Hi, the regional courier firms we talk to want to send pharmacy orders and lab samples to farms and small clinics that a van takes an hour to reach. I'd like us to build them a battery cargo quadcopter that carries a 5 kg parcel, up to 280 x 170 x 170 mm, in a closed space. They want to pack the next parcel while the aircraft is somewhere else, then join the two without tools. It rides on a van shelf 1,300 long, 450 deep and 600 mm high, with the propellers on, and one person lifts it down, so no more than 11 kg with battery and without parcel.

It has to fly on the pack they already charge: 12 cells, 44.4 V, 16 Ah, 168 x 120 x 84 mm, 3.5 kg, with its own fuse. I want 20 minutes of hover with a full parcel, keeping a fifth of the charge back, and thrust of at least 1.6 times the loaded weight for gusts. The pack must change without tools. Loaded touchdowns at 1 m/s on hard, flat ground are normal. They fly in dry weather only, but the landing places are dusty. It needs a red light on the left and a green one on the right. Someone beside it must be able to cut the drives whatever the autopilot is doing, and the pilot must be able to stop the motors by radio.

Plan on 200 a year. Build cost should stay under 4,500 euros without the battery, with tooling spread over three years. We have the usual machining, sheet and assembly shop, and suppliers for castings, mouldings, printing, extrusions, composites, springs, rubber, circuit boards and finishing, so choose freely.

The designer's answer:

**Lifting 15 kg for 20 minutes**

1. **Loads.** My mass budget is 8.7 kg with battery. Adding up the pieces in their materials comes nearer 10 kg, so I size for 15 kg loaded: 147 N, or 37 N a rotor.

2. **Propeller: 28 x 9.2 inch, direct drive.** Hover takes 1.2 N m at 2,550 rpm, 320 W a rotor. At 85% efficiency four draw 34 A, and 16 Ah x 0.8 / 34 A gives 22.6 minutes. A 24 inch propeller needs about 28/24 of that power and gives 19 minutes. A 32 inch one needs arms about 73 mm longer at the same arm angle, just for its discs to clear, and folds to about 1,400 mm, too long for the shelf.

3. **Motor: 8108 outrunner, 100 rpm/V.** It is rated at 1.4 N m and peaks at 2.2 N m, which gives 69 N. Four give 276 N, 1.9 times the loaded weight. Each draws 22 A at peak from a 60 A speed controller. Two 6901 bearings carry the shaft. In dry weather the motors can stay open for cooling.

4. **Motors lean 3° about their arms.** In hover the side force is 37 x sin 3° = 1.9 N at 0.52 m, about 1 N m. It adds to the 1.2 N m of drag torque, so yaw control nearly doubles.

**Getting 1.46 m onto a 450 mm shelf**

5. **Arms fold flat along the body, through 126°.** Folding down loses: a front pivot 377 mm up and an arm of 365 mm leave the motor's axis 12 mm off the ground, and the motor's radius is 43.5 mm. The front arms hang under the main deck and the rear arms stand on it, 42 mm apart. An arm is 31 mm high, so folded arms pass with 11 mm between them.

6. **Fold joint.** Full thrust bends it with 69 N x 0.365 m = 25 N m. A hardened 6 mm pin sits in a 7075 lug. Two flanged bushes, 23 mm apart, see 1,100 N each, or 26 MPa over 6 x 7 mm. A tongue on the arm root stops against a bar across the frame. A red knob makes half a turn and clamps the tongue through three disc springs with about 130 N; I estimate that full thrust lifts it with 87 N. A ball plunger holds the folded arm.

7. **Arm tube: two pressed 0.8 mm aluminium halves, welded.** It tapers from a 38 x 31 mm bevelled rectangle to a near-diamond. An extruded tube with a 2 mm wall can't taper, and four would add about 0.5 kg of the 1 kg I have in hand. Both halves are alike, so one press tool makes 1,600 a year.

8. **Frame: decks and side plates form closed boxes.** Each arm's 25 N m becomes about 600 N in decks 42 mm apart. Dowels take it, since screws in clearance holes would slip. Two bulkheads pass twist between the front box and the rear one. The sheet is phenolic laminate, 2 mm thick. Carbon sheet is stiffer, but much dearer; I buy carbon only as propellers and skid tubes.

**A parcel that is packed elsewhere**

9. **A separate box hangs below.** A bay in the body would tie packing to the aircraft. The rear door opens 194 x 195 mm, and the parcel slides over a low sill onto two beams and a bar.

10. **Two hangers enter two latches as the aircraft is lowered.** Hand paddles turn cams that draw the box 2 mm into four rubber buffers: 4 x 50 N/mm x 2 mm = 400 N, which keeps it from rattling.

11. **Balance.** The box hangs 29 mm ahead of the rotors' centre, because the battery lies 65 mm behind it.

12. **Skids belong to the box.** Landing load then goes straight into the floor beams. These are 7075 and act as the springs: I estimate 340 MPa of the 500 they bear at 1 m/s. That is for one landing: fatigue has to be worked out before release, above all at the M2.5 screw holes, which take a quarter of the width.

**Power, leads and the stop**

13. The battery slides in from the tail between foam guides. A strap, a plug with a long grip and two thumb screws on the cover need no tools.

14. A board splits the supply to four outlets through a switch. A latching button in the tail opens that switch without the autopilot, but it sits between the rear propellers, out of safe reach until they stand still. So a receiver of its own on the main deck opens the switch too, when a pocket transmitter sends its code, and the board holds it open until the battery is unplugged. Every van and every landing place keeps a transmitter, with its key under a flap, and the receiver learns the codes of all that its aircraft may meet. Noise or a lost signal doesn't open the switch, but a press drops any aircraft in flight that knows the code and hears it. The radio stops the motors from afar.

15. Phase leads pass beside the fold pin. A slack loop gives 30 mm where folding takes 18. Bullet connectors in the motor mount let a motor be changed without soldering.

**Making 200 a year**

- Arm roots and hinge blocks: milled 7075. Motor mounts, end bars, knobs, latches, skid brackets and clamps: milled 6061. Inside corners suit an 8 mm cutter where depth asks for it.
- Propeller adapters: turned, then milled.
- Decks, side plates, hangers and box panels: routed flat, so no tooling.
- Box rails and posts: sawn from stock angle and an extruded corner profile, drilled in jigs and riveted.
- Cross bars, stringers and cover posts: sawn from bar, drilled and tapped in jigs. Hanger blocks: the same, from a wedge profile, with notches milled.
- Bulkheads, beams, bearers, propeller plates, lenses and foam: laser cut.
- Power board: made and soldered by a circuit board supplier.
- Canopy and lower housing: injection moulded ASA, with about 1° of draft and slides for the vents. I expect 600 sets in three years to carry the moulds.
- Blade legs, mount covers and battery cover: sintered nylon, with no moulds for small parts.
- Skid caps: moulded EPDM.
- Bought: motors, propellers, speed controllers, flight controller, radios, skid tubes, hinge, lock, buffers and fasteners.

**Assembly and service**

1. Rivet the box with beams and door; add hangers and skids.
2. Dowel the hinge blocks and bars to the main deck; add bulkheads, controllers, board and avionics.
3. Fit the side plates with their stringers and latch bodies.
4. Bond and pin each arm, draw its leads through, fit its motor, and pin it to the frame.
5. Close the lower and upper decks, then the housing and canopy.
6. Set the aircraft on its box, fit the paddles and battery, and test without propellers. Propellers go on last.

**Check against the brief**

- Parcel 5 kg, 280 x 170 x 170: met; there is room for 194 x 194 and about 320 long.
- Packed apart, joined without tools: met.
- Shelf 1,300 x 450 x 600: met, at about 1,150 x 395 x 510 with the blades parked along the body. Nothing locks them there, so four red hook-and-loop ties, not in the model yet, come with the aircraft, to hold each propeller to the arm below it in the van.
- Mass 11 kg: to be weighed; about 10 kg expected.
- Given battery, changed without tools: met; the bay takes a pack 2 mm larger each way.
- Hover 20 minutes: 22.6 calculated, to be tested.
- Thrust 1.6 times: 1.9 calculated, to be tested.
- Touchdown at 1 m/s: missed, as the skid clamps strike the ground; to be drop-tested once they clear it and the beams' fatigue is worked out.
- Lights: met; their brightness through the tinted windows is to be tested. Radio stop: to be tested.
- Stop from beside the aircraft: met by calculation, to be tested beside running motors. The pocket transmitter sends 1 mW, or 0 dBm, and 10 m of air takes 45 dB. The receiver hears down to -100 dBm, which leaves 55 dB for bodies, aerials and noise. Strong interference could still drown the code. In clear air those 55 dB would carry it 10 m x 10^(55/20) = 5.6 km, so a press can drop an aircraft that is out of sight. That stays open: the receiver must ignore codes too weak to come from beside it, and how much of the 55 dB this may cost has to be worked out.
- Dry, dusty places: the door has a foam seal, but the box isn't watertight. Dust in the open motors is to be tested.
- 4,500 euros: not costed; parts, labour and a 600th of the tooling have to be priced before release. Laminate, stock angle, flat cutting and one arm press tool serve it.

Trade-offs I accept, except where a change is due:

- The aircraft can't land safely without a box, and every spare box carries skids. A switch in each latch must keep the motors from starting until a hanger is clamped there, and that is missed. Clamping lifts the hanger only 2 mm, under a pin that spans the latch. How a switch can tell this from a hanger that merely stands there, or from a paddle shut on nothing, has to be worked out.
- I estimate that an arm rings near 56 Hz. Loaded hover is at 42.5 Hz, but full throttle reaches 58 Hz and crosses it. Arm and fold joint must be stiffened to ring midway between that and 69 Hz, where the two blades beat in hover without a parcel (2 x 42.5 x √(10/15)). This leaves only 9% either way, to be measured on built arms; the wall it takes has to be worked out, and it eats into the 1 kg in hand.
- Full yaw moves the motors an estimated 4.6 mm up and down.
- Bush clearance allows up to 1 mm of play at the motor (2 x 0.038 / 28.8 x 365).
- Nothing ties the parcel down in the box, so a small one needs packing round it.
- Full thrust draws 88 A through a 90 A plug, so it is for short bursts.
- The skid clamps clear the ground by only 4.5 mm. Standing loaded takes 0.6 mm, so 1,100 N takes it all, with 2.5 J in the tubes. A 1 m/s touchdown brings 7.5 J, more than tubes and beams hold by then, so the clamps strike. Larger skid caps must lift them clear.

I haven't yet put the four changes I call for above, the latch switches, the stiffer arms, the larger skid caps and the less sensitive stop receiver, into the model that follows, and I won't release it to fly until all are in.

design.py (build123d, millimetres) builds the pieces and their assembly, and ends with product, the parts list, where each made piece names the folder of its shop programs. Its other words: bodies: what moves as one, the first standing still; joins: how the copies of a body hold; joints: a tree, each at 0 in the pose drawn; stops: copies that meet at the end of a range; followers: pushed along until they touch; cables: drawn only; order: each copy with the way it comes from, and how far; show: about six seconds of the product at work; carries: the load of its use; yearly: how many are made in a year; spec: the ratings, loads, sizes and flows of such a product; drives: what moves each axis; tools: tool points with their payload; balances: it walks, flies, swims or balances. Part 1 of 4:

FILE: design.py
"""Folding cargo quadcopter with an underslung parcel box. The nose points to -x, the left side to -y."""

import math
from functools import cache

from build123d import *


# ---------------------------------------------------------------- screws
PITCH = {2.5: 0.45, 3: 0.5, 4: 0.7, 5: 0.8, 10: 1.5}  # ISO metric coarse; set with medium thread locker, or with a polyamide patch where they pass through plastic
CLEAR = {2.5: 2.9, 3: 3.4, 4: 4.5}  # ISO 273 medium
CLINCH_D = 4.2  # hole for an M3 press nut: self-clinching in metal, broaching in laminate
BROACH_D, BROACH_L = 5.6, 1.5  # the broaching nut's body and shank
PRESS = 0.02  # the hole for a dowel or a bush is reamed so much under
DRAFT = 1  # on mouldings, in degrees
LEAD_IN, MILL_R = 0.5, 4.2  # chamfer on spigots and seats; inside corners for an 8 mm cutter
PLUNGERS = {5: (12, 3, 0.9, 0.8), 10: (19, 6, 2, 1.6)}  # ball plungers by their thread: length, ball, stroke, slot

# ---------------------------------------------------------------- airframe
CENTRE_X = 29  # middle of the four rotors
DECK_Z, DECK_T = 397, 2
DECK_TOP = DECK_Z + DECK_T
BODY_Y = 69  # half the width between the side plates
BLOCK_H = 40
FRONT_Z, REAR_Z = DECK_Z - BLOCK_H / 2, DECK_TOP + BLOCK_H / 2  # the front arms hang under the deck, the rear arms stand on it

# Each end of the frame, measured outward from CENTRE_X
PIVOT = (144, 83)
END_X, BLOCK_X = 164, 100
DECK_CORNER = [(138, BODY_Y, 8), (152, 64, 10), (END_X, 52, 3)]
BLOCK_STEP_X, BLOCK_FACE_Y = 111.3, 71  # the side plate ends at this step
BLOCK_PLAN = [(BLOCK_X, 56, 2), (116, 56, 6), (122, 48, 2), (136, 48, 2), (143, 63, 2), (138, BLOCK_FACE_Y, 2), (BLOCK_STEP_X, BLOCK_FACE_Y), (BLOCK_STEP_X, BODY_Y), (BLOCK_X, BODY_Y)]
BLOCK_DECK_HOLES, BLOCK_DOWELS = [(118, 62), (131, 62), (128, 53)], [(111, 60), (138, 62)]
DOWEL_D, DOWEL_L = 3, 8  # they locate blocks and bars in the decks, and take the arms' shear
BLOCK_SIDE_X, BLOCK_SIDE_Z, BLOCK_SIDE_DEPTH = 105, 16, 7
BLOCK_WEB_Y, BLOCK_RELIEF = 64, 27
LUG_R, LUG_H, LUG_FLANKS = 8, 14.5, (65, 72)  # the flanks' directions
LOBE_H, LOBE_RAMP, NOTCH_W, NOTCH_PRESS = 8, [(7.4, -7.4), (12, -4.4)], 2.6, 0.2  # the arm's plunger climbs this lobe of the lug, and its notch holds the folded arm with 1.1 N m
PIN_D, PIN_L = 6, 30  # ISO 8734, hardened, pressed into the lug: full thrust bends it with 230 MPa
BUSH_D, BUSH_L, BUSH_FLANGE, BUSH_FLANGE_T = 8, 8, 12, 1  # one in each cheek of the fork, 23 apart: 26 MPa at full thrust
BUSH_BORE = PIN_D + 0.03  # the two bushes are burnished in line to this size after they are pressed in
BAR_PLAN = [(END_X, -54), (END_X, 54), (160, 54), (153, 42, 3), (153, -42, 3), (160, -54)]
BAR_FACE_T, BAR_RELIEF, BAR_RIB, BAR_RIB_Y = 2.5, 31, (8, 13), 34
BAR_HOLES, BAR_DOWELS = [(157, -43), (157, 43)], [(157, -18), (157, 18)]  # close to the hinge blocks, whose shear the bar carries across
KNOB_Y = 35
BUTTON_D = 12

# The lower deck closes the front of the frame to a box, the upper deck its rear; two bulkheads pass the twist from one to the other.
# Full yaw moves the motors 4.6 up and down, and no screw takes over 240 N
BULKHEAD_X, BULKHEAD_T, BULKHEAD_FOOT, BULKHEAD_TOP, BULKHEAD_WEB, BULKHEAD_SCREW_Y = -15, 6, 52, 14, 8, 7
STRINGER, STRINGER_HOLES, STRINGER_SCREW_Y = (50, 10, 4), (-18, 0, 18), 62.5  # bonded to the side plates, screwed to the decks
STRINGERS = [(-44, DECK_Z - BLOCK_H, 1), (-44, DECK_Z, -1), (47, DECK_TOP, 1), (85, DECK_TOP + BLOCK_H, -1)]  # x, the deck's face, the way it looks
LOWER_DECK_END, LOWER_DECK_WINDOW = 38, (52, 60, 10, 122)
UPPER_DECK_END, UPPER_DECK_WINDOWS = [(-50, 20, 5), (-14, 54, 10), (13, 54, 3), (13, BODY_Y)], [(30, 40, 10, 4), (56, 56, 10, 118)]  # the windows pass leads and cooling air

# ---------------------------------------------------------------- arm, measured from its pivot
ARM_ANGLE, ARM_REACH, ARM_OFFSET, FOLD = 54, 365, 11, 126
ARM_W, ARM_H, ARM_BEVEL = 38, 31, 3.5
SEAM_X, SPIGOT_L = 28, 45
ROOT_R = ARM_W / 2 - ARM_OFFSET
FORK_GAP, FORK_END, FORK_WALL = LUG_H + 2 * BUSH_FLANGE_T + 0.2, 13, 5
TUBE_WALL, TUBE_R, GLUE_GAP = 0.8, 2.6, 0.15
SPIGOT_PIN, SPIGOT_PIN_IN = (3, 32), 20  # a spring pin through both walls of the tube backs up the bond at each end
ROOT_POCKET, ROOT_POCKET_R, ROOT_POCKET_END = (33.5, 26.5), 6.5, 21
ROOT_WINDOW_X, ROOT_WINDOW = 20.5, (10, 17)
ROOT_WINDOW_DEPTH = 1.2  # leaves a wall round the plunger's thread
TONGUE_T, TONGUE_H, TONGUE_END, TONGUE_RAMP = 5, 18, 40.6, (1.2, 0.4)
CABLE_BORE, CABLE_Y, MOUNT_BORE, MOUNT_BORE_IN, SPIGOT_BORE = 14, -14, 17, 12, 22
TUBE_L = 315
SEAM_GAP, BUTT_GAP = 0.05, 0.1  # each half is trimmed so far short, for the weld along its edges and the glue at its ends
TUBE_ROOT, TUBE_TIP = (ARM_W / 2, ARM_H / 2, ARM_BEVEL), (17, ARM_H / 2, 14)  # half width, half height, bevel
TUBE_ROWS = [(0, TUBE_ROOT), (SPIGOT_L, TUBE_ROOT), (200, TUBE_TIP), (TUBE_L, TUBE_TIP)]

# ---------------------------------------------------------------- motor mount, measured from the motor's axis on the arm's centre line
MOTOR_ROLL = 3
MOUNT_BACK, MOUNT_END = SEAM_X + TUBE_L - ARM_REACH, 23
MOUNT_Y, MOUNT_TOP, MOUNT_KEEL, MOUNT_KEEL_Y = 18, 25, -17, 2.5
MOUNT_CHINE = MOUNT_KEEL + MOUNT_Y - MOUNT_KEEL_Y
MOUNT_SPIGOT_L = 32
MOUNT_POCKET, MOUNT_POCKET_R, MOUNT_POCKET_FLOOR = (34, 17), 4.5, -9
MOUNT_RELIEF, MOUNT_RELIEF_FLOOR = (16.5, 33), 0
MOUNT_SEAT_Z, MOUNT_SCREW_ROOM = 19, 9
CAP_SCREWS, CAP_SEAT_X = [(-5.5, 3), (5.5, 3)], MOUNT_END + 6  # across, high
PEG_D, PEG_L, PEG_Z = 8, 5, 18  # takes a side knock on the leg off its screws
AERIAL_Z, AERIAL_BORE, AERIAL_WAY, AERIAL_BUSH_L = -4, 6.5, 4, 6.5  # a bush on the leg lines the mount's hole
LEG_ROWS = [(25, 23, 41, 18, 6), (18, 23, 49.5, 18, 6), (MOUNT_CHINE, 23, 48.5, 18, 5.5), (-22, 23, 47, 15, 2.5), (-117, 30, 39, 12.5, 1)]  # z, back, face, half width, bevel
LENS_T, LENS_SCREWS = 1.5, [(-6.5, 13), (6.5, 13), (0, -105)]
LENS_EDGE = [(10.5, -115, 1), (11.5, -20), (11, 18.5, 2)]  # half width, high
LEG_ROOM, LEG_ROOM_W = [(CAP_SEAT_X, 8), (60, 8), (60, -99), (30.5, -99), (26.6, -22), (CAP_SEAT_X, -7)], 18.4  # for lamp and aerial
LEG_HOLLOW = (38.5, 30, -6, 21)  # its end, width, floor and roof
LAMP, AERIAL, AERIAL_AT = (8, 72, 2), (9, 64, 1), (34.7, -54)
BULLET, BULLET_X, BULLET_Z, BULLET_PITCH = (5, 18), -13, 2, 5.6  # the motor's connectors lie in the mount's pocket
COVER_END, SHELL = 47, 1.5

# ---------------------------------------------------------------- motor, measured up from its base
MOTOR_D, MOTOR_PCD, MOTOR_BASE_D, MOTOR_BASE_T = 87, 40, 47, 5
BELL_Z, BELL_TOP, BELL_SPOKES, BELL_HUB_D, BELL_PCD = 9.5, 23, 6, 40, 33
SLOTS, POLES, CORE_Z, CORE_H, CORE_R, YOKE_R, AIR_GAP = 36, 42, 11, 8, 40.3, 29.5, 0.4
SHAFT_D, BEARING_D, BEARING_W, BEARING_Z = 12, 24, 6, (3, 14)  # 6901
ADAPTER_D, ADAPTER_Z, ADAPTER_H, ADAPTER_TOP_T = 46, 26, 29, 7
ADAPTER_WINDOW, ADAPTER_CBORE, ADAPTER_STEP = (16, 7), (6, 3.2), (43, 5)
ADAPTER_RELIEF, ADAPTER_RELIEF_Z, ADAPTER_RECESS = 43, 8, (16, 5)
PROP_BORE, PILOT_H, PROP_PCD = 10, 4, 23  # propeller seat
PILOT_D = PROP_BORE - 0.04  # anodised, it slips into the propeller's bore
HUB_D, HUB_H = 35, 5
PLATE_L, PLATE_W, PLATE_T = 40, 16, 2.5

# Loaded, a rotor hovers with 37 N at 2550 rpm and 1.2 N m; at the motor's 2.2 N m it gives 69 N at 3500 rpm
# Propeller 28 x 9.2: hot-pressed carbon, bought in balanced pairs
BLADE = [  # radius, leading edge across and high, trailing edge across and high, thickness, camber
    (10, 13.5, 2.5, -13.5, 2.5, 4.4, 0), (28, 14, 2.7, -14, 2.3, 4.4, 0), (48, 18, 4, -19, -1.5, 4.4, 0.5), (70, 23.5, 6.5, -37, -13, 4.4, 2),
    (92, 26, 8, -41, -16, 4.4, 3), (130, 26, 7.5, -38, -11, 4.1, 3), (200, 23.5, 5.3, -29, -4.5, 3.4, 2.4), (270, 20.5, 4, -20, -1.6, 2.7, 1.7),
    (325, 17.5, 3.1, -13.5, -0.5, 2.2, 1.1), (342, 13, 2.4, -11.5, -0.3, 1.9, 0.8), (355, -2, 0.7, -10, -0.1, 1.3, 0.1)]
BLADE_EDGE = 0.8
PROP_ANGLES = (82, 113, -91, -93)

# ---------------------------------------------------------------- lock knob, measured out from the face that clamps
# The knob makes half a turn on a shoulder screw, between two stops, and a ball holds it at each. Shut, its face has climbed the ramp on the arm's tongue
KNOB_D, KNOB_L, KNOB_FLAT, KNOB_FLAT_L, KNOB_SWING = 19, 9, 5, 6, 180
KNOB_STEM_D, KNOB_STEM_L = 9.8, TONGUE_T - 0.2
SHOULDER, SHOULDER_HEAD, SHOULDER_THREAD = (5, 16), (9, 4), (4, 8)
DISC, DISC_T, DISC_H, DISCS, DISC_PRESS = (10, 5.2), 0.4, 0.7, 3, 0.4  # DIN 2093 B 10 in series: 130 N on the tongue, which full thrust lifts with 87 N
DIMPLE_R, DIMPLE_D, DIMPLE_GAP = 7.6, 2.4, 0.3
STOP_PIN, STOP_R, STOP_OUT, STOP_SLOT = (2.5, 6), 4.9, 2, 3
KNOB_NOSE_D, KNOB_NOSE_L, WING_L, WING_W, WING_ANGLES = 13, 6, 18, 5, (200, 20)  # in front, at the rear

# ---------------------------------------------------------------- side plates and what they carry (x, z)
SIDE_T = 2
SIDE_OUTLINE = [(-82, 352, 2), (-8, 352, 3), (-5, 331, 4), (62, 331, 4), (66, 363, 3), (80, 363, 3), (81, 380, 3), (118, 395, 10), (140, 395),
                (140, 441, 2), (41, 441, 12), (-57, 398, 12), (-82, 398, 2)]
EAR_R = 6
CANOPY_EARS, HOUSING_EARS = [(0, 428), (65, 447)], [(-41, 345), (1, 337), (134, 389)]
CROSS_BAR, CROSS_BAR_DEPTH, CROSS_BAR_DECK_Y = 6, 7.5, 56
DECK_BAR_X, TIE_BAR = 80, (73, 369)
GROOVE_DEPTH, TRUNK_W, BRANCH_W = 0.6, 5, 2.5
TRUNK = [(-68, 374), (-14, 373), (84, 418), (130, 418)]
BRANCHES = [[(-40, 374), (-53, 391), (-66, 391)], [(-47, 374), (-58, 362)], [(-40, 374), (-40, 357)], [(-31, 374), (-31, 391), (-22, 397)], [(1, 380), (1, 419)],
            [(35, 395), (35, 366)], [(66, 410), (66, 437)], [(98, 418), (115, 433), (126, 433)], [(96, 418), (110, 403), (126, 403)], [(56, 368), (64, 368)]]

# ---------------------------------------------------------------- canopy
CANOPY = [  # x, half width, height of the shoulder, half width and height of the crown's edge
    (-135, 45, 403, 21, 421), (-127, 58, 403.5, 23, 427), (-115, 65.5, 406, 25, 436), (-98, 68, 413, 27, 448), (-80, 68.1, 423, 30, 459), (-60, 68.1, 435, 33, 470),
    (-20, 68.1, 454, 40, 487), (20, 68.1, 464, 45, 495.5), (60, 68.1, 467, 46, 497), (100, 68.1, 464, 46, 491.5), (140, 68.1, 455, 43, 478.5), (165, 67.8, 448.5, 39, 466),
    (180, 61, 446, 33, 458), (191, 45, 445, 26, 453)]
CANOPY_CROWN, CANOPY_R, CANOPY_DRAFT = 3, 9, 0.02
CANOPY_RIM = [(-150, DECK_TOP), (-50, DECK_TOP), (41, 438), (41.2, REAR_Z + BLOCK_H / 2 + DECK_T), (200, REAR_Z + BLOCK_H / 2 + DECK_T)]
NOSE = [(-135, 402), (-110, 436), (-97, 436)]  # slope and shelf
TAIL = [(154, 463), (191, 447)]
INLET, OUTLET = [(-98, 437), (-67, 437), (-60, 442.5), (-98, 442.5)], [(134, 466), (146, 461), (154.5, 463.8), (154.5, 466)]  # cooling air goes in under the hood's lip and leaves at the tail
VENT_WEB = (22, 26)  # between the middle of each and its ends
OUTLET_SLIT, OUTLET_SLIT_Y = [(147, 462.5), (168, 455), (168, 458), (152, 465)], 44
GILLS = [[(-101, 430), (-76, 430), (-71, 433), (-101, 433)], [(-99, 423.5), (-86, 423.5), (-81, 426.5), (-99, 426.5)]]
GILL_PANEL, GILL_PANEL_Y, GILL_PANEL_DEPTH = [(-100, 431.5), (-104, 427), (-103, 420), (-88, 420), (-64, 441), (-93, 441), (-93, 431.5)], 33, 0.4
NOSE_SCREW, TAIL_SCREW, SCREW_SEAT = (-119, 53), (178, 52), 3
BOSS_D, INSERT_D, INSERT_L = 9, 4, 4
NUT_PLATE, NUT_BOSS = (10, 0.8), (5, 3.8)  # M3, bonded inside the covers behind a land that reaches the side plate

# ---------------------------------------------------------------- lower housing and battery bay
HOUSING_FLOOR, HOUSING_TOP, HOUSING_END, HOUSING_STEP = 275, FRONT_Z - BLOCK_H / 2 - DECK_T, 146, 79
HOUSING_NOSE = [(-135, 43, 6), (-112, BODY_Y - 0.1, 28)]
CHIN_Y, CHIN_Z, CHEEK_Z, CHINE_Z, KEEL_Y, KEEL_Z, KEEL_RISE = 42, 284, 340, 303, 52, 279, 1.45
BAY_X, BAY_POST_D, BILGE_Y = 8, 28, (60, 64.5)  # the flat of the bay's floor, in front and at the rear
BULGE_X, BULGE_Y, BULGE_Z = 66, 79, (313, 331)  # its top edge in front and at the rear
FEET, FOOT_D, FOOT_Z = [(-97, 54), (100, 50)], 26, 269
BUFFER_D, BUFFER_H, BUFFER_STUD = 22, 17, 6  # the free height; the latches squeeze the buffers between the feet and the box's roof
BUFFER_SINK = 0.8
GILL, GILL_X, GILL_Z, GILL_PITCH, GILL_COUNT = (4.5, 13), -73, 292.5, 13, 6
NOSE_SLOT, NOSE_SLOT_AT = (5, 18), (30, 300)
DRAIN_X, DRAIN_D = -8, 8
PACK, PACK_X = (168, 120, 84), 10  # 12 cells, 16 Ah; the bay takes a pack 2 larger each way
GUIDE, GUIDE_RAMP, GUIDE_X, GUIDE_Z = (40, 8, 10), 20, 22, 310  # foam wedges lead the pack in and centre it
STRAP_W, STRAP_T, STRAP_X, STRAP_LAP = 20, 1, 86, 60  # from the tie bar round the pack's rear to the floor
TRAY_T = 1
PACK_Z = HOUSING_FLOOR + SHELL + TRAY_T
BAY_COVER_END, BAY_COVER_TOP, THUMB_Y, THUMB_Z = 185, 395, 45, 377
POST_T, POST_W, POST_H, POST_HOLE_Y, POST_DEPTH = 8, 16, 27, 4, 7
POST_X = 175
PAD_T, PAD_Y, STRIP_T = 8, 50, 6  # foam, squeezed by 31% behind the battery and by 25% above it
CATCH, CATCH_AT, CATCH_T, CATCH_H = (4, 12), (138, 25), 3, 2.2  # two hooks hold the cover's foot in the housing's floor

# ---------------------------------------------------------------- electrics
ESC, ESC_X, ESC_Y, ESC_HOLES = (60, 32, 15), 87, 36, 19
BOARD_ENDS, BOARD_W, BOARD_T, BOARD_X, BOARD_GAP = (-52, 74), 68, 1.6, 72, 8
BOARD_HOLES = [(x, j * (BOARD_W / 2 - 5)) for x in (BOARD_ENDS[0] + 5, BOARD_ENDS[1] - 5) for j in (-1, 1)]
BOARD_Z = DECK_Z - BOARD_GAP
XT60, XT90, MR60 = (17.5, 16, 8.5), (27, 22, 11), (17.5, 21.5, 8.5)  # long, wide, high
PHASE_Z = 3  # of the phase plug on its speed controller
XT_PINS = {XT60: (15.4, 3.6, 2.7), XT90: (24.5, 5.45, 3.8)}  # behind the mouth, from the middle, their holes
SOCKETS = [(BOARD_ENDS[0], 14, 180), (BOARD_ENDS[0], -14, 180), (-16, -BOARD_W / 2, -90), (-16, BOARD_W / 2, 90)]  # on the board's edge, and the way that each faces
INLET_SOCKET, SIGNAL_PLUG_X, SWITCH_PLUG_Y = (BOARD_ENDS[1], 0, 0), -36, 19
PLUG_L, GRIP_L = 8, 16  # of the plugs, and of the one on the battery
WIRE_SLOT, WIRE_SLOT_AT, SIGNAL_HOLE = (36, 14), (48, 51), (13, 38)
AERIAL_HOLE, AERIAL_HOLE_D, AIR_WINDOW = (-102, 12), 10, (60, 26, 8, 130)
DAMPERS, DAMPER_H, DAMPER_NECK = (25, 18), 10, 6
FC_TRAY, FC, FC_TAPE = (64, 50), (68, 44, 15), 3
FC_Z = DECK_TOP + DAMPER_H + TRAY_T + FC_TAPE
MAST_X, MAST_Y, MAST_H, GNSS = 25, 30, 35, (50, 14)  # on the upper deck, which keeps the compass 95 from the power wiring
RADIO, RECEIVER, RADIO_X, RADIO_Y = (50, 26, 11), (40, 20, 9), -58, 15
STOP_RECEIVER, STOP_RECEIVER_AT = (26, 12, 7), (4, 52)  # opens the board's switch, past the flight controller

# ---------------------------------------------------------------- box
BOX_L, BOX_W, BOX_H, BOX_Z, PANEL_T = 336, 228, 220, 34, 1
BOX_MID, BOX_TOP, WALL_H = BOX_Z + BOX_H / 2, BOX_Z + BOX_H, BOX_H - 2 * PANEL_T
ANGLE, TOP_ANGLE, ANGLE_T = 15, 20, 1.5
POST_LEG, POST_BEAD, POST_BEVEL = 17, 5, 2
EDGE = 9  # rivets from the box's edges
RIVET_D, RIVET_HOLE, RIVET_HEAD, RIVET_BULB, RIVET_MANDREL = 2.4, 2.5, 5, 3.5, 1.55  # ISO 15977, as set
GRIP = PANEL_T + ANGLE_T
LONG_RAIL_L, CROSS_RAIL_L = BOX_L - 2 * POST_LEG - 0.4, BOX_W - 2 * POST_LEG - 0.4
LONG_RIVETS, CROSS_RIVETS, POST_RIVETS = (-144, -67, 0, 67, 144), (-80, 0, 80), (-93, -54, 0, 54, 93)
LID_RIVETS = tuple(x for x in LONG_RIVETS if x)
HINGE_L, HINGE_D, HINGE_LEAF, HINGE_HOLES = 100, 7, 1.5, (-36, 0, 36)
HINGE_AXIS, HINGE_DOOR_Y = (175, -116.5), -88
DOOR_RIVETS = tuple(sorted({*POST_RIVETS, *HINGE_HOLES}))
DOOR, DOOR_T, DOOR_X = (217, 214), 1.5, BOX_L / 2 + 0.3
SEAL_T, SEAL_W = 2, 10  # a soft strip against dust and rattle; the box isn't watertight
LOCK_Y, LOCK_D, LOCK_FLATS, LOCK_L, LOCK_CAM = 78, 16, 13.5, 7, 27

# ---------------------------------------------------------------- skids
SKID_Y, SKID_D, SKID_WALL, SKID_L = 180, 20, 1, 562  # stock carbon tube: standing loaded, the clamps sink 0.6 of their 4.5 above the ground
CAP_RIBS = [(0, 10, 30), (10, 14, 24), (14, 26, 35), (26, 30, 24), (30, 39, 28)]  # from, to, across
CAP_FLOOR, CAP_BORE = 6, 19.4
SKID_Z = max(d for *_, d in CAP_RIBS) / 2
BRACKET_X, BRACKET_T, BRACKET_H, BRACKET_TIP_H = 96, 10, 26, 7
BRACKET_REACH, BRACKET_SCREWS, BRACKET_DEPTH, BRACKET_HOLES = SKID_Y - BOX_W / 2, (13, 21.5), 11, [(22, 4), (32, 2.5), (42, 4)]
CLAMP_D, CLAMP_LUG, CLAMP_LUG_H, CLAMP_SLIT, CLAMP_SCREW_Y = 26, 21, 12, 2, 16.5
BEAM_T, BEAM_H, BEAM_END_W, BEAM_SCREWS = 10, 9.5, 8, (-50, 50)  # the beams are the springs of a landing: loaded, at 1 m/s, they bend with 340 MPa of the 500 that they bear
SILL, FLOOR_BAR_T = 8, 6  # the parcel lies on the beams and a bar between them, and slides out over a lower sill
BEARER_T, BEARER_H, BEARER_L, BEARER_X = 5, 16, 215, 98.5  # in the roof, under the buffers
BEARER_WINDOW, BEARER_PITCH, BEARER_DEPTH = (26, 7), 33, 8

# ---------------------------------------------------------------- hangers, measured along and square to their lean from the foot of their block
HANGER_Y, HANGER_LEAN, HANGER_T = 106, 12, 3
HANGER_W, HANGER_BOTTOM, HANGER_FOOT, HANGER_TOP = 36, 4, 32, 98.5
HANGER_L, HANGER_SCREWS, HANGER_SCREW_V = 94, (-36, 0, 36), 19
SHOE_W, SHOE_T, SHOE_H, SHOE_TOP_T, SHOE_NOTCH, SHOE_SCREWS = 13, 5, 30, 5, 20, [(-18, 8), (18, 8)]
# The hanger slides freely into its latch, led by its own bevels and a ramp. The paddle's cam then turns into its window and draws the box up; a ball holds the paddle shut or open
HANGER_BEVEL, WINDOW_W, WINDOW_BOTTOM, LATCH_RAMP, LATCH_PLAY = (6, 13), 20, 75, 25, 0.2
LATCH_W, LATCH_GAP, LATCH_BOTTOM, LATCH_OUT, LATCH_Z = 45, 38.4, 77, 17, (334, 348, 358)  # heights of its foot, its ramp's end and its top
LATCH_SCREW_X, LATCH_SCREW_Z, LATCH_DEPTH = 11, 343, 7
CAM_V, CAM_W, CAM_R, CAM_L, HUB_R = 85, 8.5, 8.7, 14, 5.1
LATCH_PIN_D, LATCH_PIN_L, LATCH_TRAVEL = 4, 45, 1.5  # a hard landing squeezes the buffers so much further, until the top pin meets the hanger
PADDLE_W, PADDLE_L, PADDLE_T, LATCH_OPEN, LATCH_SWING = 28, 29, 3, 120, 180
PADDLE_BALL, BALL_SEAT_D, BALL_PRESS = (-6.4, 1.4), 2, 0.42

SIN, COS = math.sin(math.radians(HANGER_LEAN)), math.cos(math.radians(HANGER_LEAN))
SLOPE = math.tan(math.radians(DRAFT))
UP = (Align.CENTER, Align.CENTER, Align.MIN)
DOWN = (Align.CENTER, Align.CENTER, Align.MAX)
CUT, KEEP = Mode.SUBTRACT, Mode.INTERSECT


# ================================================================ sketches and features that many pieces use
def shape(corners):
    """A face through corners (x, y) or (x, y, radius)."""
    if sum(a[0] * b[1] - b[0] * a[1] for a, b in zip(corners, [*corners[1:], corners[0]])) < 0:
        corners = corners[::-1]
    with BuildSketch() as sketch:
        Polygon(*[c[:2] for c in corners], align=None)
        for x, y, r in (c for c in corners if len(c) > 2):
            fillet(sketch.vertices().sort_by_distance((x, y, 0))[0], r)
    return sketch.sketch


def both_sides(half, axis=0):
    """Corners, followed by their mirror images in that coordinate."""
    return [*half, *[tuple(-v if i == axis else v for i, v in enumerate(c)) for c in reversed(half)]]


def prism(plane, outline, start, end, mode=Mode.ADD):
    """Extrudes an outline that lies in the plane from start to end along its normal."""
    face = shape(outline) if isinstance(outline, list) else outline
    extrude(plane.offset(start) * face, amount=end - start, dir=plane.z_dir, mode=mode)


def drafted(plane, outline, start, end, grow=1, mode=Mode.ADD):
    """Extrudes from start to end with draft: growing (1) or shrinking (-1) on the way."""
    face = plane.offset(start) * (shape(outline) if isinstance(outline, list) else outline)
    return extrude(face, amount=abs(end - start), dir=plane.z_dir * (end - start), taper=-grow * DRAFT, mode=mode)


def cones(points, way, d, length, grow=1, mode=Mode.ADD):
    """Cylinders with draft."""
    add([Solid.make_cone(d / 2, d / 2 + grow * SLOPE * length, length, Plane(p, z_dir=way)) for p in points], mode=mode)


def lofted(*sections):
    """A solid with straight sides between rings of corners (x, y, z)."""
    return Solid.make_loft([Wire.make_polygon(corners) for corners in sections], ruled=True)


def rectangle(w, h):
    return both_sides([(w / 2, -h / 2), (w / 2, h / 2)])


def pad(w, h, r, x=0, y=0):
    return shape([(x + i * w / 2, y + j * h / 2, r) for i, j in ((-1, -1), (1, -1), (1, 1), (-1, 1))])


def bevelled(w, h, c, r=0):
    """The arm's section: half width, half height, bevel, radius of its corners."""
    return shape(both_sides([(*corner, r) if r else corner for corner in ((w - c, -h), (w, c - h), (w, h - c), (w - c, h))]))


def rods(points, way, d, length, mode=Mode.ADD):
    """Cylinders that start at the points and run that way."""
    add([Solid.make_cylinder(d / 2, length, Plane(p, z_dir=way)) for p in points], mode=mode)


def holes(points, way, d, depth):
    rods(points, way, d, depth, CUT)


def tapped(points, way, size, depth):
    """Blind threads, with the tap drill's hole four pitches deeper."""
    holes(points, way, size, depth)
    holes(points, way, size - PITCH[size], depth + 4 * PITCH[size])


def seat(middle, d, length, lead=LEAD_IN):
    """An upright bore with a lead-in at both ends."""
    r, end = d / 2, length / 2
    profile = [(0, -end), (r + lead, -end), (r, lead - end), (r, end - lead), (r + lead, end), (0, end)]
    add(Pos(*middle) * revolve(Plane.XZ * shape(profile), Axis.Z, mode=Mode.PRIVATE), mode=CUT)


def polar(r, angle):
    return (r * math.cos(math.radians(angle)), r * math.sin(math.radians(angle)))


def ring(count, pcd, start=0):
    return [polar(pcd / 2, start + 360 * k / count) for k in range(count)]


def at_height(points, z):
    return [(x, y, z) for x, y in points]


def turned(profile, mode=Mode.ADD):
    """Revolves corners (radius, z) about z."""
    revolve(Plane.XZ * shape(profile), Axis.Z, mode=mode)


def flat_plate(outline, thickness, bores=(), windows=()):
    """A routed sheet: bores are (points, diameter), windows are faces."""
    with BuildPart() as plate:
        prism(Plane.XY, outline, 0, thickness)
        for points, d in bores:
            holes(at_height(points, 0), (0, 0, 1), d, thickness)
        for window in windows:
            prism(Plane.XY, window, 0, thickness, CUT)
    return plate.part


def evened(rows, count):
    """Rows at even steps along curves that pass through the given ones and never overshoot them."""
    steps = [math.hypot(b[0] - a[0], max(abs(v - u) for u, v in zip(a[1:], b[1:]))) for a, b in zip(rows, rows[1:])]
    rates = [[(v - u) / h for u, v in zip(a, b)] for a, b, h in zip(rows, rows[1:], steps)]
    slopes = [rates[0], *([2 * p * q / (p + q) if p * q > 0 else 0 for p, q in zip(a, b)] for a, b in zip(rates, rates[1:])), rates[-1]]
    out = []
    for i in range(count):
        s, k = i * sum(steps) / (count - 1), 0
        while k < len(steps) - 1 and s > steps[k]:
            s, k = s - steps[k], k + 1
        t, h = s / steps[k], steps[k]
        out.append([(1 + 2 * t) * (1 - t) ** 2 * a + t * (1 - t) ** 2 * h * p + t * t * (3 - 2 * t) * b + t * t * (t - 1) * h * q for a, b, p, q in zip(rows[k], rows[k + 1], slopes[k], slopes[k + 1])])
    return out


# ================================================================ rotor
MOTOR_HOLES, BELL_HOLES = ring(4, MOTOR_PCD, 45), ring(4, BELL_PCD, 45)
PROP_SCREWS, PROP_PINS = ring(2, PROP_PCD), ring(2, PROP_PCD, 90)
BLADE_ROWS = evened(BLADE, 36)


def mean_line(row, s):
    """Across and high, at that share of the chord from the trailing edge."""
    _, y1, z1, y0, z0, _, camber = row
    return y0 + (y1 - y0) * s, z0 + (z1 - z0) * s + 4 * camber * s * (1 - s)


def blade_section(row, hand):
    x, *_, thick, _ = row
    skew = 0.5 * min((x - BLADE[0][0]) / 60, 1)  # outboard, the thickest place moves toward the leading edge
    sides = []
    for way in (1, -1):
        points = []
        for k in range(9):
            s = (1 - math.cos(k * math.pi / 8)) / 2
            swell = (4 * s * (1 - s)) ** 0.75 * (1 + skew * (2 * s - 1)) / (1 + skew * skew / 3)
            y, z = mean_line(row, s)
            points.append(Vector(x, hand * y, z + way * (BLADE_EDGE + (thick - BLADE_EDGE) * swell) / 2))
        sides.append(points)
    top, bottom = sides
    return Wire([Edge.make_spline(top, parameters=list(range(9))), Edge.make_line(top[-1], bottom[-1]),
                 Edge.make_spline(bottom[::-1], parameters=list(range(9))), Edge.make_line(bottom[0], top[0])])


def propeller(hand):
    blade = Solid.make_loft([blade_section(row, hand) for row in BLADE_ROWS])
    with BuildPart() as prop:
        turned([(0, 0), (HUB_D / 2 - 0.5, 0), (HUB_D / 2, 2), (HUB_D / 2, HUB_H - 2), (HUB_D / 2 - 0.5, HUB_H), (0, HUB_H)])
        add([blade, blade.rotate(Axis.Z, 180)])
        holes([(0, 0, 0)], (0, 0, 1), PROP_BORE, HUB_H)
        holes(at_height(PROP_SCREWS + PROP_PINS, 0), (0, 0, 1), 3.2, HUB_H)
    return prop.part


@cache
def make_propeller_cw():
    return propeller(-1)


@cache
def make_propeller_ccw():
    return propeller(1)


@cache
def make_propeller_plate():
    with BuildPart() as plate:
        with BuildSketch():
            SlotOverall(PLATE_L, PLATE_W)
        extrude(amount=PLATE_T)
        holes(at_height([*PROP_SCREWS, (0, 0)], 0), (0, 0, 1), CLEAR[3], PLATE_T)
    return plate.part


ADAPTER_BORE = BELL_HUB_D + 0.05
ADAPTER_PROFILE = [(0, ADAPTER_H + PILOT_H), (PILOT_D / 2 - 0.5, ADAPTER_H + PILOT_H), (PILOT_D / 2, ADAPTER_H + PILOT_H - 0.5), (PILOT_D / 2, ADAPTER_H),
                   (ADAPTER_STEP[0] / 2 - 0.5, ADAPTER_H), (ADAPTER_STEP[0] / 2, ADAPTER_H - 0.5), (ADAPTER_STEP[0] / 2, ADAPTER_H - ADAPTER_STEP[1]),
                   (ADAPTER_D / 2, ADAPTER_H - ADAPTER_STEP[1]), (ADAPTER_D / 2, 0)]


@cache
def make_propeller_adapter():
    with BuildPart() as drum:
        turned([*ADAPTER_PROFILE, (ADAPTER_BORE / 2 + 0.5, 0), (ADAPTER_BORE / 2, 0.5), (ADAPTER_BORE / 2, ADAPTER_RELIEF_Z),
                (ADAPTER_RELIEF / 2, ADAPTER_RELIEF_Z), (ADAPTER_RELIEF / 2, ADAPTER_H - ADAPTER_TOP_T), (0, ADAPTER_H - ADAPTER_TOP_T)])
        holes([(0, 0, ADAPTER_H - ADAPTER_TOP_T)], (0, 0, 1), *ADAPTER_RECESS)
        with PolarLocations(0, 2, angular_range=180):
            Box(2 * ADAPTER_D, *ADAPTER_WINDOW, align=UP, mode=CUT)
        holes(at_height(BELL_HOLES, ADAPTER_H), (0, 0, -1), CLEAR[3], ADAPTER_TOP_T)
        holes(at_height(BELL_HOLES, ADAPTER_H), (0, 0, -1), *ADAPTER_CBORE)
        holes(at_height(PROP_SCREWS, ADAPTER_H), (0, 0, -1), 3, ADAPTER_TOP_T)
        holes(at_height(PROP_PINS, ADAPTER_H), (0, 0, -1), 3 - PRESS, ADAPTER_TOP_T)
    return drum.part


def stator_teeth():
    with BuildSketch() as teeth:
        with PolarLocations((YOKE_R + CORE_R) / 2 - 1, SLOTS):
            Rectangle(CORE_R - YOKE_R + 1, 2)
        with PolarLocations(CORE_R - 0.7, SLOTS):
            Rectangle(1.2, 5.6)
    return teeth.sketch


@cache
def make_motor_stator():
    with BuildPart() as stator:
        turned([(BEARING_D / 2, 0), (MOTOR_BASE_D / 2, 0), (MOTOR_BASE_D / 2, MOTOR_BASE_T), (BEARING_D / 2 + 2, MOTOR_BASE_T),
                (BEARING_D / 2 + 2, BEARING_Z[1] + BEARING_W), (BEARING_D / 2, BEARING_Z[1] + BEARING_W), (BEARING_D / 2, BEARING_Z[1]),
                (BEARING_D / 2 - 1.5, BEARING_Z[1]), (BEARING_D / 2 - 1.5, BEARING_Z[0] + BEARING_W), (BEARING_D / 2, BEARING_Z[0] + BEARING_W)])
        with BuildSketch(Plane.XY.offset(CORE_Z)):
            Circle(YOKE_R)
            Circle(YOKE_R - 3, mode=CUT)
            with PolarLocations(YOKE_R - 9, 6):
                Rectangle(15, 3)
            add(stator_teeth())
        extrude(amount=CORE_H)
        holes(at_height(MOTOR_HOLES, 0), (0, 0, 1), 4, MOTOR_BASE_T)
    return stator.part


@cache
def make_motor_winding():
    with BuildPart() as coils:
        coil = Plane.YZ.offset(YOKE_R + 0.3) * pad(5, CORE_H + 5, 2.4, 0, CORE_Z + CORE_H / 2)
        with PolarLocations(0, SLOTS):
            add(extrude(coil, amount=CORE_R - YOKE_R - 1.9, dir=(1, 0, 0), mode=Mode.PRIVATE))
        turned([(YOKE_R - 1, CORE_Z - 2), (YOKE_R + 1.5, CORE_Z - 2), (YOKE_R + 1.5, CORE_Z - 0.5), (YOKE_R - 1, CORE_Z - 0.5)])  # the wires from coil to coil
        prism(Plane.XY, stator_teeth(), CORE_Z, CORE_Z + CORE_H, CUT)
    return coils.part


@cache
def make_motor_bell():
    r, hub = MOTOR_D / 2, BELL_HUB_D / 2
    with BuildPart() as bell:
        turned([(r - 1.4, BELL_Z), (r, BELL_Z), (r, BELL_TOP - 0.6), (r - 0.6, BELL_TOP), (r - 2.8, BELL_TOP), (r - 2.8, BELL_TOP - 2), (r - 1.4, BELL_TOP - 2)])
        turned([(0, 1), (SHAFT_D / 2 + 2, 1), (SHAFT_D / 2 + 2, BEARING_Z[0] - 0.05), (SHAFT_D / 2 - 0.02, BEARING_Z[0] - 0.05), (SHAFT_D / 2 - 0.02, BEARING_Z[1] + BEARING_W),
                (SHAFT_D / 2 + 2, BEARING_Z[1] + BEARING_W), (SHAFT_D / 2 + 2, BELL_TOP - 1), (ADAPTER_D / 2, BELL_TOP - 1), (ADAPTER_D / 2, ADAPTER_Z), (hub, ADAPTER_Z),
                (hub, ADAPTER_Z + 1.5), (hub - 0.5, ADAPTER_Z + 2), (0, ADAPTER_Z + 2)])  # shaft, retainer and hub
        spoke = Plane.XZ * shape([(hub + 2, BELL_TOP - 0.5), (r - 1.5, BELL_TOP - 1), (r - 1.5, BELL_TOP + 0.3), (hub + 2, ADAPTER_Z - 0.3)])
        with PolarLocations(0, BELL_SPOKES, 15):
            add(extrude(spoke, amount=2.2, both=True, mode=Mode.PRIVATE))
        with Locations((0, 0, CORE_Z - 0.5)), PolarLocations(CORE_R + AIR_GAP, POLES):
            Box(1.6, 4.6, CORE_H + 1, align=(Align.MIN, Align.CENTER, Align.MIN))  # magnets
        holes(at_height(BELL_HOLES, ADAPTER_Z + 2), (0, 0, -1), 3, 6)
    return bell.part


@cache
def make_motor_bearing():
    a, b = SHAFT_D / 2, BEARING_D / 2
    with BuildPart() as bearing:
        turned([(a, 0), (a + 2, 0), (a + 2, 0.4), (b - 2, 0.4), (b - 2, 0), (b, 0), (b, BEARING_W), (b - 2, BEARING_W), (b - 2, BEARING_W - 0.4), (a + 2, BEARING_W - 0.4), (a + 2, BEARING_W), (a, BEARING_W)])
    return bearing.part


# ================================================================ arm
MOUNT_SECTION = both_sides([(MOUNT_KEEL_Y, MOUNT_KEEL), (MOUNT_Y, MOUNT_CHINE), (MOUNT_Y, MOUNT_TOP)])


def tube_section(size, under=0):
    """The tube's section, so far under its skin."""
    w, h, c = size
    return bevelled(w - under, h - under, c - (2 - math.sqrt(2)) * under, TUBE_R - under)


def mount_pin(hand):
    """Where the pin's hole starts, and its way: upright in the tube, round which the mount is rolled."""
    way = Vector(0, 0, 1).rotate(Axis.X, hand * MOTOR_ROLL)
    return tuple(Vector(MOUNT_BACK - SPIGOT_PIN_IN, 0, 0) - way * ARM_H / 2), tuple(way)


def motor_mount(hand):
    with BuildPart() as mount:
        prism(Plane.YZ, MOUNT_SECTION, MOUNT_BACK, MOUNT_END)
        prism(Plane.YZ, tube_section(TUBE_TIP, TUBE_WALL + GLUE_GAP).rotate(Axis.Z, hand * MOTOR_ROLL), MOUNT_BACK - MOUNT_SPIGOT_L, MOUNT_BACK)
        chamfer(mount.edges().group_by(Axis.X)[0], LEAD_IN)
        prism(Plane.XY, pad(*MOUNT_POCKET, MOUNT_POCKET_R), MOUNT_POCKET_FLOOR, MOUNT_TOP, CUT)
        prism(Plane.XY, pad(*MOUNT_RELIEF, MOUNT_POCKET_R), MOUNT_RELIEF_FLOOR, MOUNT_TOP, CUT)
        holes([(MOUNT_BACK - MOUNT_SPIGOT_L, 0, 0)], (1, 0, 0), MOUNT_BORE, MOUNT_SPIGOT_L + MOUNT_BORE_IN)
        holes([(MOUNT_BACK - MOUNT_SPIGOT_L, 0, 0)], (1, 0, 0), SPIGOT_BORE, MOUNT_SPIGOT_L)
        start, way = mount_pin(hand)
        holes([start], way, SPIGOT_PIN[0], ARM_H)
        holes([(MOUNT_END, 0, AERIAL_Z)], (-1, 0, 0), AERIAL_BORE, MOUNT_END)
        holes([(MOUNT_END, 0, PEG_Z)], (-1, 0, 0), PEG_D, MOUNT_END)
        holes(at_height(MOTOR_HOLES, MOUNT_TOP), (0, 0, -1), CLEAR[4], MOUNT_TOP)
        holes(at_height(MOTOR_HOLES, MOUNT_SEAT_Z), (0, 0, -1), MOUNT_SCREW_ROOM, MOUNT_SEAT_Z - MOUNT_KEEL)
        holes([(MOUNT_END, y, z) for y, z in CAP_SCREWS], (-1, 0, 0), 3, 11)
    return mount.part


@cache
def make_motor_mount_cw():
    return motor_mount(1)


@cache
def make_motor_mount_ccw():
    return motor_mount(-1)


def tube_loft(under=0, rows=TUBE_ROWS):
    return Solid.make_loft([(Plane.YZ.offset(x) * tube_section(size, under)).faces()[0].outer_wire() for x, size in rows], ruled=True)


TUBE_PINS = [(SPIGOT_PIN_IN, 0), (TUBE_L - SPIGOT_PIN_IN, 0)]


@cache
def make_arm_tube_half():
    with BuildPart() as half:
        add(tube_loft())
        add(tube_loft(TUBE_WALL), mode=CUT)
        prism(Plane.XY, both_sides([(BUTT_GAP, ARM_W), (TUBE_L - BUTT_GAP, ARM_W)], 1), SEAM_GAP, ARM_H, KEEP)
        holes(at_height(TUBE_PINS, 0), (0, 0, 1), SPIGOT_PIN[0], ARM_H)
    return half.part


def from_frame(x, y):
    """A point of the frame's end, as the open arm has it."""
    p = Vector(x - PIVOT[0], y - PIVOT[1]).rotate(Axis.Z, -ARM_ANGLE)
    return (p.X, p.Y)


def on_frame_line(x, across):
    """Where the frame's line at x crosses the arm's line at that distance across."""
    a = math.radians(ARM_ANGLE)
    return ((x - PIVOT[0] + across * math.sin(a)) / math.cos(a), across)


ROOT_OUTER = ROOT_R - ARM_W
TONGUE = [from_frame(END_X, TONGUE_END), from_frame(END_X + TONGUE_T - TONGUE_RAMP[1], TONGUE_END), from_frame(END_X + TONGUE_T, TONGUE_END + TONGUE_RAMP[0]),
          (*on_frame_line(END_X + TONGUE_T, ROOT_OUTER), 5), (FORK_END, ROOT_OUTER), (FORK_END, ROOT_OUTER + FORK_WALL), on_frame_line(END_X, ROOT_OUTER + FORK_WALL)]


ROOT_PLAN = [(-ROOT_R, ROOT_R, ROOT_R), (-ROOT_R, ROOT_OUTER + 12, 10), (0, ROOT_OUTER), (SEAM_X, ROOT_OUTER), (SEAM_X, ROOT_R)]
ROOT_END = SEAM_X + SPIGOT_L - 0.5
ROOT_PIN, CHEEK_T = (SEAM_X + SPIGOT_PIN_IN, -ARM_OFFSET), (ARM_H - FORK_GAP) / 2


@cache
def make_arm_root():
    with BuildPart() as root:
        prism(Plane.XY, ROOT_PLAN, -ARM_H / 2, ARM_H / 2)
        prism(Plane.YZ, Pos(-ARM_OFFSET, 0) * bevelled(*TUBE_ROOT), -2 * ROOT_R, SEAM_X, KEEP)
        with BuildSketch() as tongue:
            add([shape(ROOT_PLAN), shape(TONGUE)])
            fillet(tongue.vertices().sort_by_distance((-2.5, ROOT_OUTER + 3.5, 0))[0], MILL_R)
        extrude(amount=TONGUE_H / 2, both=True)
        prism(Plane.YZ, Pos(-ARM_OFFSET, 0) * tube_section(TUBE_ROOT, TUBE_WALL + GLUE_GAP), SEAM_X, ROOT_END)
        chamfer(root.edges().group_by(Axis.X)[-1], LEAD_IN)
        prism(Plane.XZ, pad(2 * SEAM_X, FORK_GAP, MILL_R, FORK_END - SEAM_X), -ROOT_R, -ROOT_OUTER - FORK_WALL, CUT)
        prism(Plane.XZ, pad(*ROOT_WINDOW, 3, ROOT_WINDOW_X), -ROOT_R, ROOT_WINDOW_DEPTH - ROOT_R, CUT)
        prism(Plane.YZ, pad(*ROOT_POCKET, ROOT_POCKET_R, -ARM_OFFSET), ROOT_POCKET_END, SEAM_X + SPIGOT_L, CUT)
        holes([(SEAM_X, CABLE_Y, 0)], (-1, 0, 0), CABLE_BORE, SEAM_X - FORK_END + MILL_R)
        holes([(ROOT_POCKET_END, 0, 0)], (-1, 0, 0), 10, ROOT_POCKET_END - FORK_END)  # M10 for the plunger
        holes([(*ROOT_PIN, -ARM_H / 2)], (0, 0, 1), SPIGOT_PIN[0], ARM_H)
        for way in (-1, 1):
            seat((0, 0, way * (ARM_H - CHEEK_T) / 2), BUSH_D - PRESS, CHEEK_T, 0.3)
    return root.part


def leg_face(z):
    """How far out the leg's face lies at that height."""
    (z1, _, x1, *_), (z0, _, x0, *_) = LEG_ROWS[1], LEG_ROWS[-1]
    return x0 + (x1 - x0) * (z - z0) / (z1 - z0)


LEG_LEAN = math.degrees(math.atan(leg_face(1) - leg_face(0)))
LENS_PLANE = Plane((leg_face(0), 0, 0), x_dir=(0, 1, 0), z_dir=Vector(1, 0, 0).rotate(Axis.Y, LEG_LEAN)).offset(-LENS_T)
LENS_OUTLINE = both_sides(LENS_EDGE)


@cache
def make_blade_leg():
    with BuildPart() as leg:
        for z, back, face, y, c in LEG_ROWS:
            face = face if z == MOUNT_TOP else leg_face(z)
            with BuildSketch(Plane.XY.offset(z)):
                add(shape(both_sides([(back, y), (face - 1.6 * c, y), (face, y - c)], 1)))
        loft(ruled=True)
        rods([(MOUNT_END, 0, PEG_Z)], (-1, 0, 0), PEG_D - 0.3, PEG_L)
        chamfer(leg.edges().group_by(Axis.X)[0], LEAD_IN)
        rods([(MOUNT_END, 0, AERIAL_Z)], (-1, 0, 0), AERIAL_BORE - 0.5, AERIAL_BUSH_L)
        prism(LENS_PLANE, offset(shape(LENS_OUTLINE), 0.2, mode=Mode.PRIVATE), 0, 2 * LENS_T, CUT)
        prism(Plane.XZ, LEG_ROOM, -LEG_ROOM_W / 2, LEG_ROOM_W / 2, CUT)
        end, wide, floor, roof = LEG_HOLLOW
        prism(Plane.XY, both_sides([(CAP_SEAT_X, wide / 2), (end, wide / 2)], 1), floor, roof, CUT)
        holes([(CAP_SEAT_X, 0, AERIAL_Z)], (-1, 0, 0), AERIAL_WAY, CAP_SEAT_X - MOUNT_END + AERIAL_BUSH_L)
        holes([(MOUNT_END, y, z) for y, z in CAP_SCREWS], (1, 0, 0), CLEAR[3], CAP_SEAT_X - MOUNT_END)
        holes([LENS_PLANE.from_local_coords(p) for p in LENS_SCREWS], -LENS_PLANE.z_dir, INSERT_D, INSERT_L + 1.5)
    return leg.part


@cache
def make_leg_lens():
    return flat_plate(LENS_OUTLINE, LENS_T, [(LENS_SCREWS, CLEAR[3])])

@cache
def make_mount_cover():
    def body(wall):
        sections = [(MOUNT_END - wall, MOUNT_Y, MOUNT_TOP, MOUNT_KEEL), (MOUNT_END + 12, MOUNT_Y, MOUNT_TOP, MOUNT_KEEL), (COVER_END - wall, MOUNT_Y - 6, MOUNT_TOP - 1, MOUNT_KEEL + 2)]
        return Solid.make_loft([(Plane.YZ.offset(x) * shape(both_sides([(MOUNT_KEEL_Y, keel + 1.4 * wall), (y - wall, keel + y - MOUNT_KEEL_Y + 0.4 * wall), (y - wall, top - wall)]))).faces()[0].outer_wire()
                                for x, y, top, keel in sections], ruled=True)

    with BuildPart() as cover:
        add(body(0))
        add(body(SHELL), mode=CUT)
        rods([(MOUNT_END, y, z) for y, z in CAP_SCREWS], (1, 0, 0), BOSS_D, COVER_END - MOUNT_END - 1)
        holes([(MOUNT_END, y, z) for y, z in CAP_SCREWS], (1, 0, 0), CLEAR[3], 40)
        holes([(CAP_SEAT_X, y, z) for y, z in CAP_SCREWS], (1, 0, 0), 6.2, 30)
    return cover.part


# ================================================================ frame
def lug_flank(angle, side, y):
    """A flank of the lug, from that y to where it touches the eye."""
    way = Vector(1, 0).rotate(Axis.Z, angle)
    touch = Vector(*PIVOT) + way.rotate(Axis.Z, side * 90) * LUG_R
    return (touch.X + (y - touch.Y) * way.X / way.Y, y), (touch.X, touch.Y)


def from_folded(x, y, *radius):
    """A point of the folded arm, as the frame's end has it."""
    p = Vector(x, y).rotate(Axis.Z, ARM_ANGLE + FOLD) + Vector(*PIVOT)
    return (p.X, p.Y, *radius)


FOLD_BALL_R, FOLD_STROKE, LUG_FOOT = PLUNGERS[10][1] / 2, PLUNGERS[10][2], PIVOT[1] - BLOCK_FACE_Y
NOTCH_X = FORK_END - FOLD_STROKE + NOTCH_PRESS + FOLD_BALL_R * (1 - math.sqrt(2))
LOBE = [from_folded(*corner) for corner in [(0, -LUG_R), *LOBE_RAMP, (NOTCH_X + NOTCH_W, -NOTCH_W), (NOTCH_X, 0, NOTCH_W), (NOTCH_X + NOTCH_W, NOTCH_W),
                                            (FORK_END, ROOT_R - 2.5), (FORK_END, LUG_FOOT, 3), (FORK_END + 5, LUG_FOOT), (FORK_END + 5, LUG_FOOT + 2), (LUG_R, LUG_FOOT + 2)]]  # its back stops the folded arm


@cache
def make_hinge_block():
    outer, inner = lug_flank(LUG_FLANKS[0], -1, BLOCK_WEB_Y), lug_flank(LUG_FLANKS[1], 1, BLOCK_FACE_Y)
    with BuildPart() as block:
        prism(Plane.XY, BLOCK_PLAN, -BLOCK_H / 2, BLOCK_H / 2)
        prism(Plane.XY, [*outer, inner[1], (*inner[0], MILL_R), (BLOCK_STEP_X, BLOCK_FACE_Y), (BLOCK_STEP_X, BLOCK_WEB_Y)], -LUG_H / 2, LUG_H / 2)
        rods([(*PIVOT, -LUG_H / 2)], (0, 0, 1), 2 * LUG_R, LUG_H)
        prism(Plane.XY, LOBE, -LOBE_H / 2, LOBE_H / 2)
        with Locations((PIVOT[0], BLOCK_WEB_Y)):
            Box(2 * BLOCK_X, BLOCK_WEB_Y, BLOCK_RELIEF, align=(Align.CENTER, Align.MAX, Align.CENTER), mode=CUT)
        seat((*PIVOT, 0), PIN_D - PRESS, LUG_H, 0.3)
        holes(at_height(BLOCK_DECK_HOLES, -BLOCK_H / 2), (0, 0, 1), 3, BLOCK_H)
        holes(at_height(BLOCK_DOWELS, -BLOCK_H / 2), (0, 0, 1), DOWEL_D - PRESS, BLOCK_H)
        tapped([(BLOCK_SIDE_X, BODY_Y, z) for z in (-BLOCK_SIDE_Z, BLOCK_SIDE_Z)], (0, -1, 0), 3, BLOCK_SIDE_DEPTH)
    return block.part


def on_bar(y, z):
    """A point of the bar's face, from the knob's axis, and its twin at the other knob."""
    return [(END_X, j * (KNOB_Y + y), j * z) for j in (-1, 1)]


def end_bar(button):
    with BuildPart() as bar:
        prism(Plane.XY, BAR_PLAN, -BLOCK_H / 2, BLOCK_H / 2)
        prism(Plane.YZ, rectangle(2 * BODY_Y, BAR_RELIEF), BLOCK_X, END_X - BAR_RIB[0], CUT)
        between = 2 * BAR_RIB_Y - BAR_RIB[1]
        for y in (-2 * BAR_RIB_Y, 0, 2 * BAR_RIB_Y):  # a rib stays behind each knob
            prism(Plane.YZ, pad(between, BAR_RELIEF, MILL_R, y), BLOCK_X, END_X - BAR_FACE_T, CUT)
        for points, d in ((on_bar(0, 0), SHOULDER_THREAD[0]), (on_bar(0, DIMPLE_R), 5), (on_bar(-STOP_R, 0), STOP_PIN[0] - PRESS)):
            holes(points, (-1, 0, 0), d, BAR_RIB[0])
        holes(at_height(BAR_HOLES, -BLOCK_H / 2), (0, 0, 1), 3, BLOCK_H)
        holes(at_height(BAR_DOWELS, -BLOCK_H / 2), (0, 0, 1), DOWEL_D - PRESS, BLOCK_H)
        if button:
            holes([(END_X, 0, 0)], (-1, 0, 0), BUTTON_D + 0.2, BAR_FACE_T)
    return bar.part


@cache
def make_nose_bar():
    return end_bar(False)


@cache
def make_tail_bar():
    return end_bar(True)


DISC_SEAT = SHOULDER[1] - TONGUE_T - DISCS * DISC_H + DISC_PRESS
KNOB_BORE, KNOB_CBORE, DIMPLES = SHOULDER[0] + 0.1, DISC[0] + 0.3, ring(2, 2 * DIMPLE_R)
STOP_ARC = KNOB_SWING - 2 * math.degrees((STOP_SLOT - STOP_PIN[0]) / 2 / STOP_R)


def lock_knob(wing):
    with BuildPart() as knob:
        Cylinder(KNOB_D / 2, KNOB_L, align=UP)
        with Locations((0, KNOB_FLAT, 0)):
            Box(KNOB_D, KNOB_D, KNOB_FLAT_L, align=(Align.CENTER, Align.MIN, Align.MIN), mode=CUT)  # the tongue passes here
        Cylinder(KNOB_STEM_D / 2, KNOB_STEM_L, align=DOWN)
        with BuildSketch(Plane.XY.offset(KNOB_L)) as grip:
            Circle(KNOB_NOSE_D / 2)
            with PolarLocations(WING_L / 2, 1, wing):
                SlotOverall(WING_L, WING_W)
            fillet([v for v in grip.vertices() if abs(math.hypot(v.X, v.Y) - KNOB_NOSE_D / 2) < 0.01 and Vector(v.X, v.Y).get_angle(Vector(1, 0).rotate(Axis.Z, wing)) < 45], 3.5)
        extrude(amount=KNOB_NOSE_L)
        holes([(0, 0, -KNOB_STEM_L)], (0, 0, 1), KNOB_BORE, SHOULDER[1])
        holes([(0, 0, DISC_SEAT)], (0, 0, 1), KNOB_CBORE, KNOB_NOSE_L)
        with Locations(*DIMPLES):
            Cone(DIMPLE_D / 2, 0, DIMPLE_D / 2, align=UP, mode=CUT)
        with BuildSketch(Plane.XY.offset(-KNOB_STEM_L)):
            SlotArc(CenterArc((0, 0), STOP_R, -STOP_ARC / 2, STOP_ARC, mode=Mode.PRIVATE), STOP_SLOT)
        extrude(amount=STOP_SLOT, dir=(0, 0, 1), mode=CUT)  # the stop pin runs here
    return knob.part


@cache
def make_nose_knob():
    return lock_knob(WING_ANGLES[0])


@cache
def make_tail_knob():
    return lock_knob(WING_ANGLES[1])


END_HOLES = [*BLOCK_DECK_HOLES, *[(x, -y) for x, y in BLOCK_DECK_HOLES], *BAR_HOLES]
END_DOWELS = [*BLOCK_DOWELS, *[(x, -y) for x, y in BLOCK_DOWELS], *BAR_DOWELS]
MIRRORED = [(i, j) for i in (-1, 1) for j in (-1, 1)]
ESC_SCREWS = [(ESC_X + i * ESC_HOLES, j * ESC_Y) for i, j in MIRRORED]
BAR_SCREWS, BULKHEAD_SCREWS, BULKHEAD_TOP_SCREWS = ([(x, -y), (x, y)] for x, y in ((DECK_BAR_X, CROSS_BAR_DECK_Y), (BULKHEAD_X, CROSS_BAR_DECK_Y), (BULKHEAD_X, BULKHEAD_SCREW_Y)))
STRINGER_SCREWS = [[(x + dx, j * STRINGER_SCREW_Y) for j in (-1, 1) for dx in STRINGER_HOLES] for x, *_ in STRINGERS]
MAST_POINTS = [(MAST_X, j * MAST_Y) for j in (-1, 1)]
POST_SCREW_POINTS = [(POST_X, i * THUMB_Y + j * POST_HOLE_Y) for i, j in MIRRORED]
STANDOFFS = [(BOARD_X + x, y) for x, y in BOARD_HOLES]
DAMPER_POINTS = [(i * DAMPERS[0], j * DAMPERS[1]) for i, j in MIRRORED]
NOSE_SCREWS, TAIL_SCREWS = ([(x, -y), (x, y)] for x, y in (NOSE_SCREW, TAIL_SCREW))
UPPERMOST = DECK_TOP + BLOCK_H + DECK_T


def at_both_ends(points):
    return [(CENTRE_X + way * x, y) for way in (-1, 1) for x, y in points]
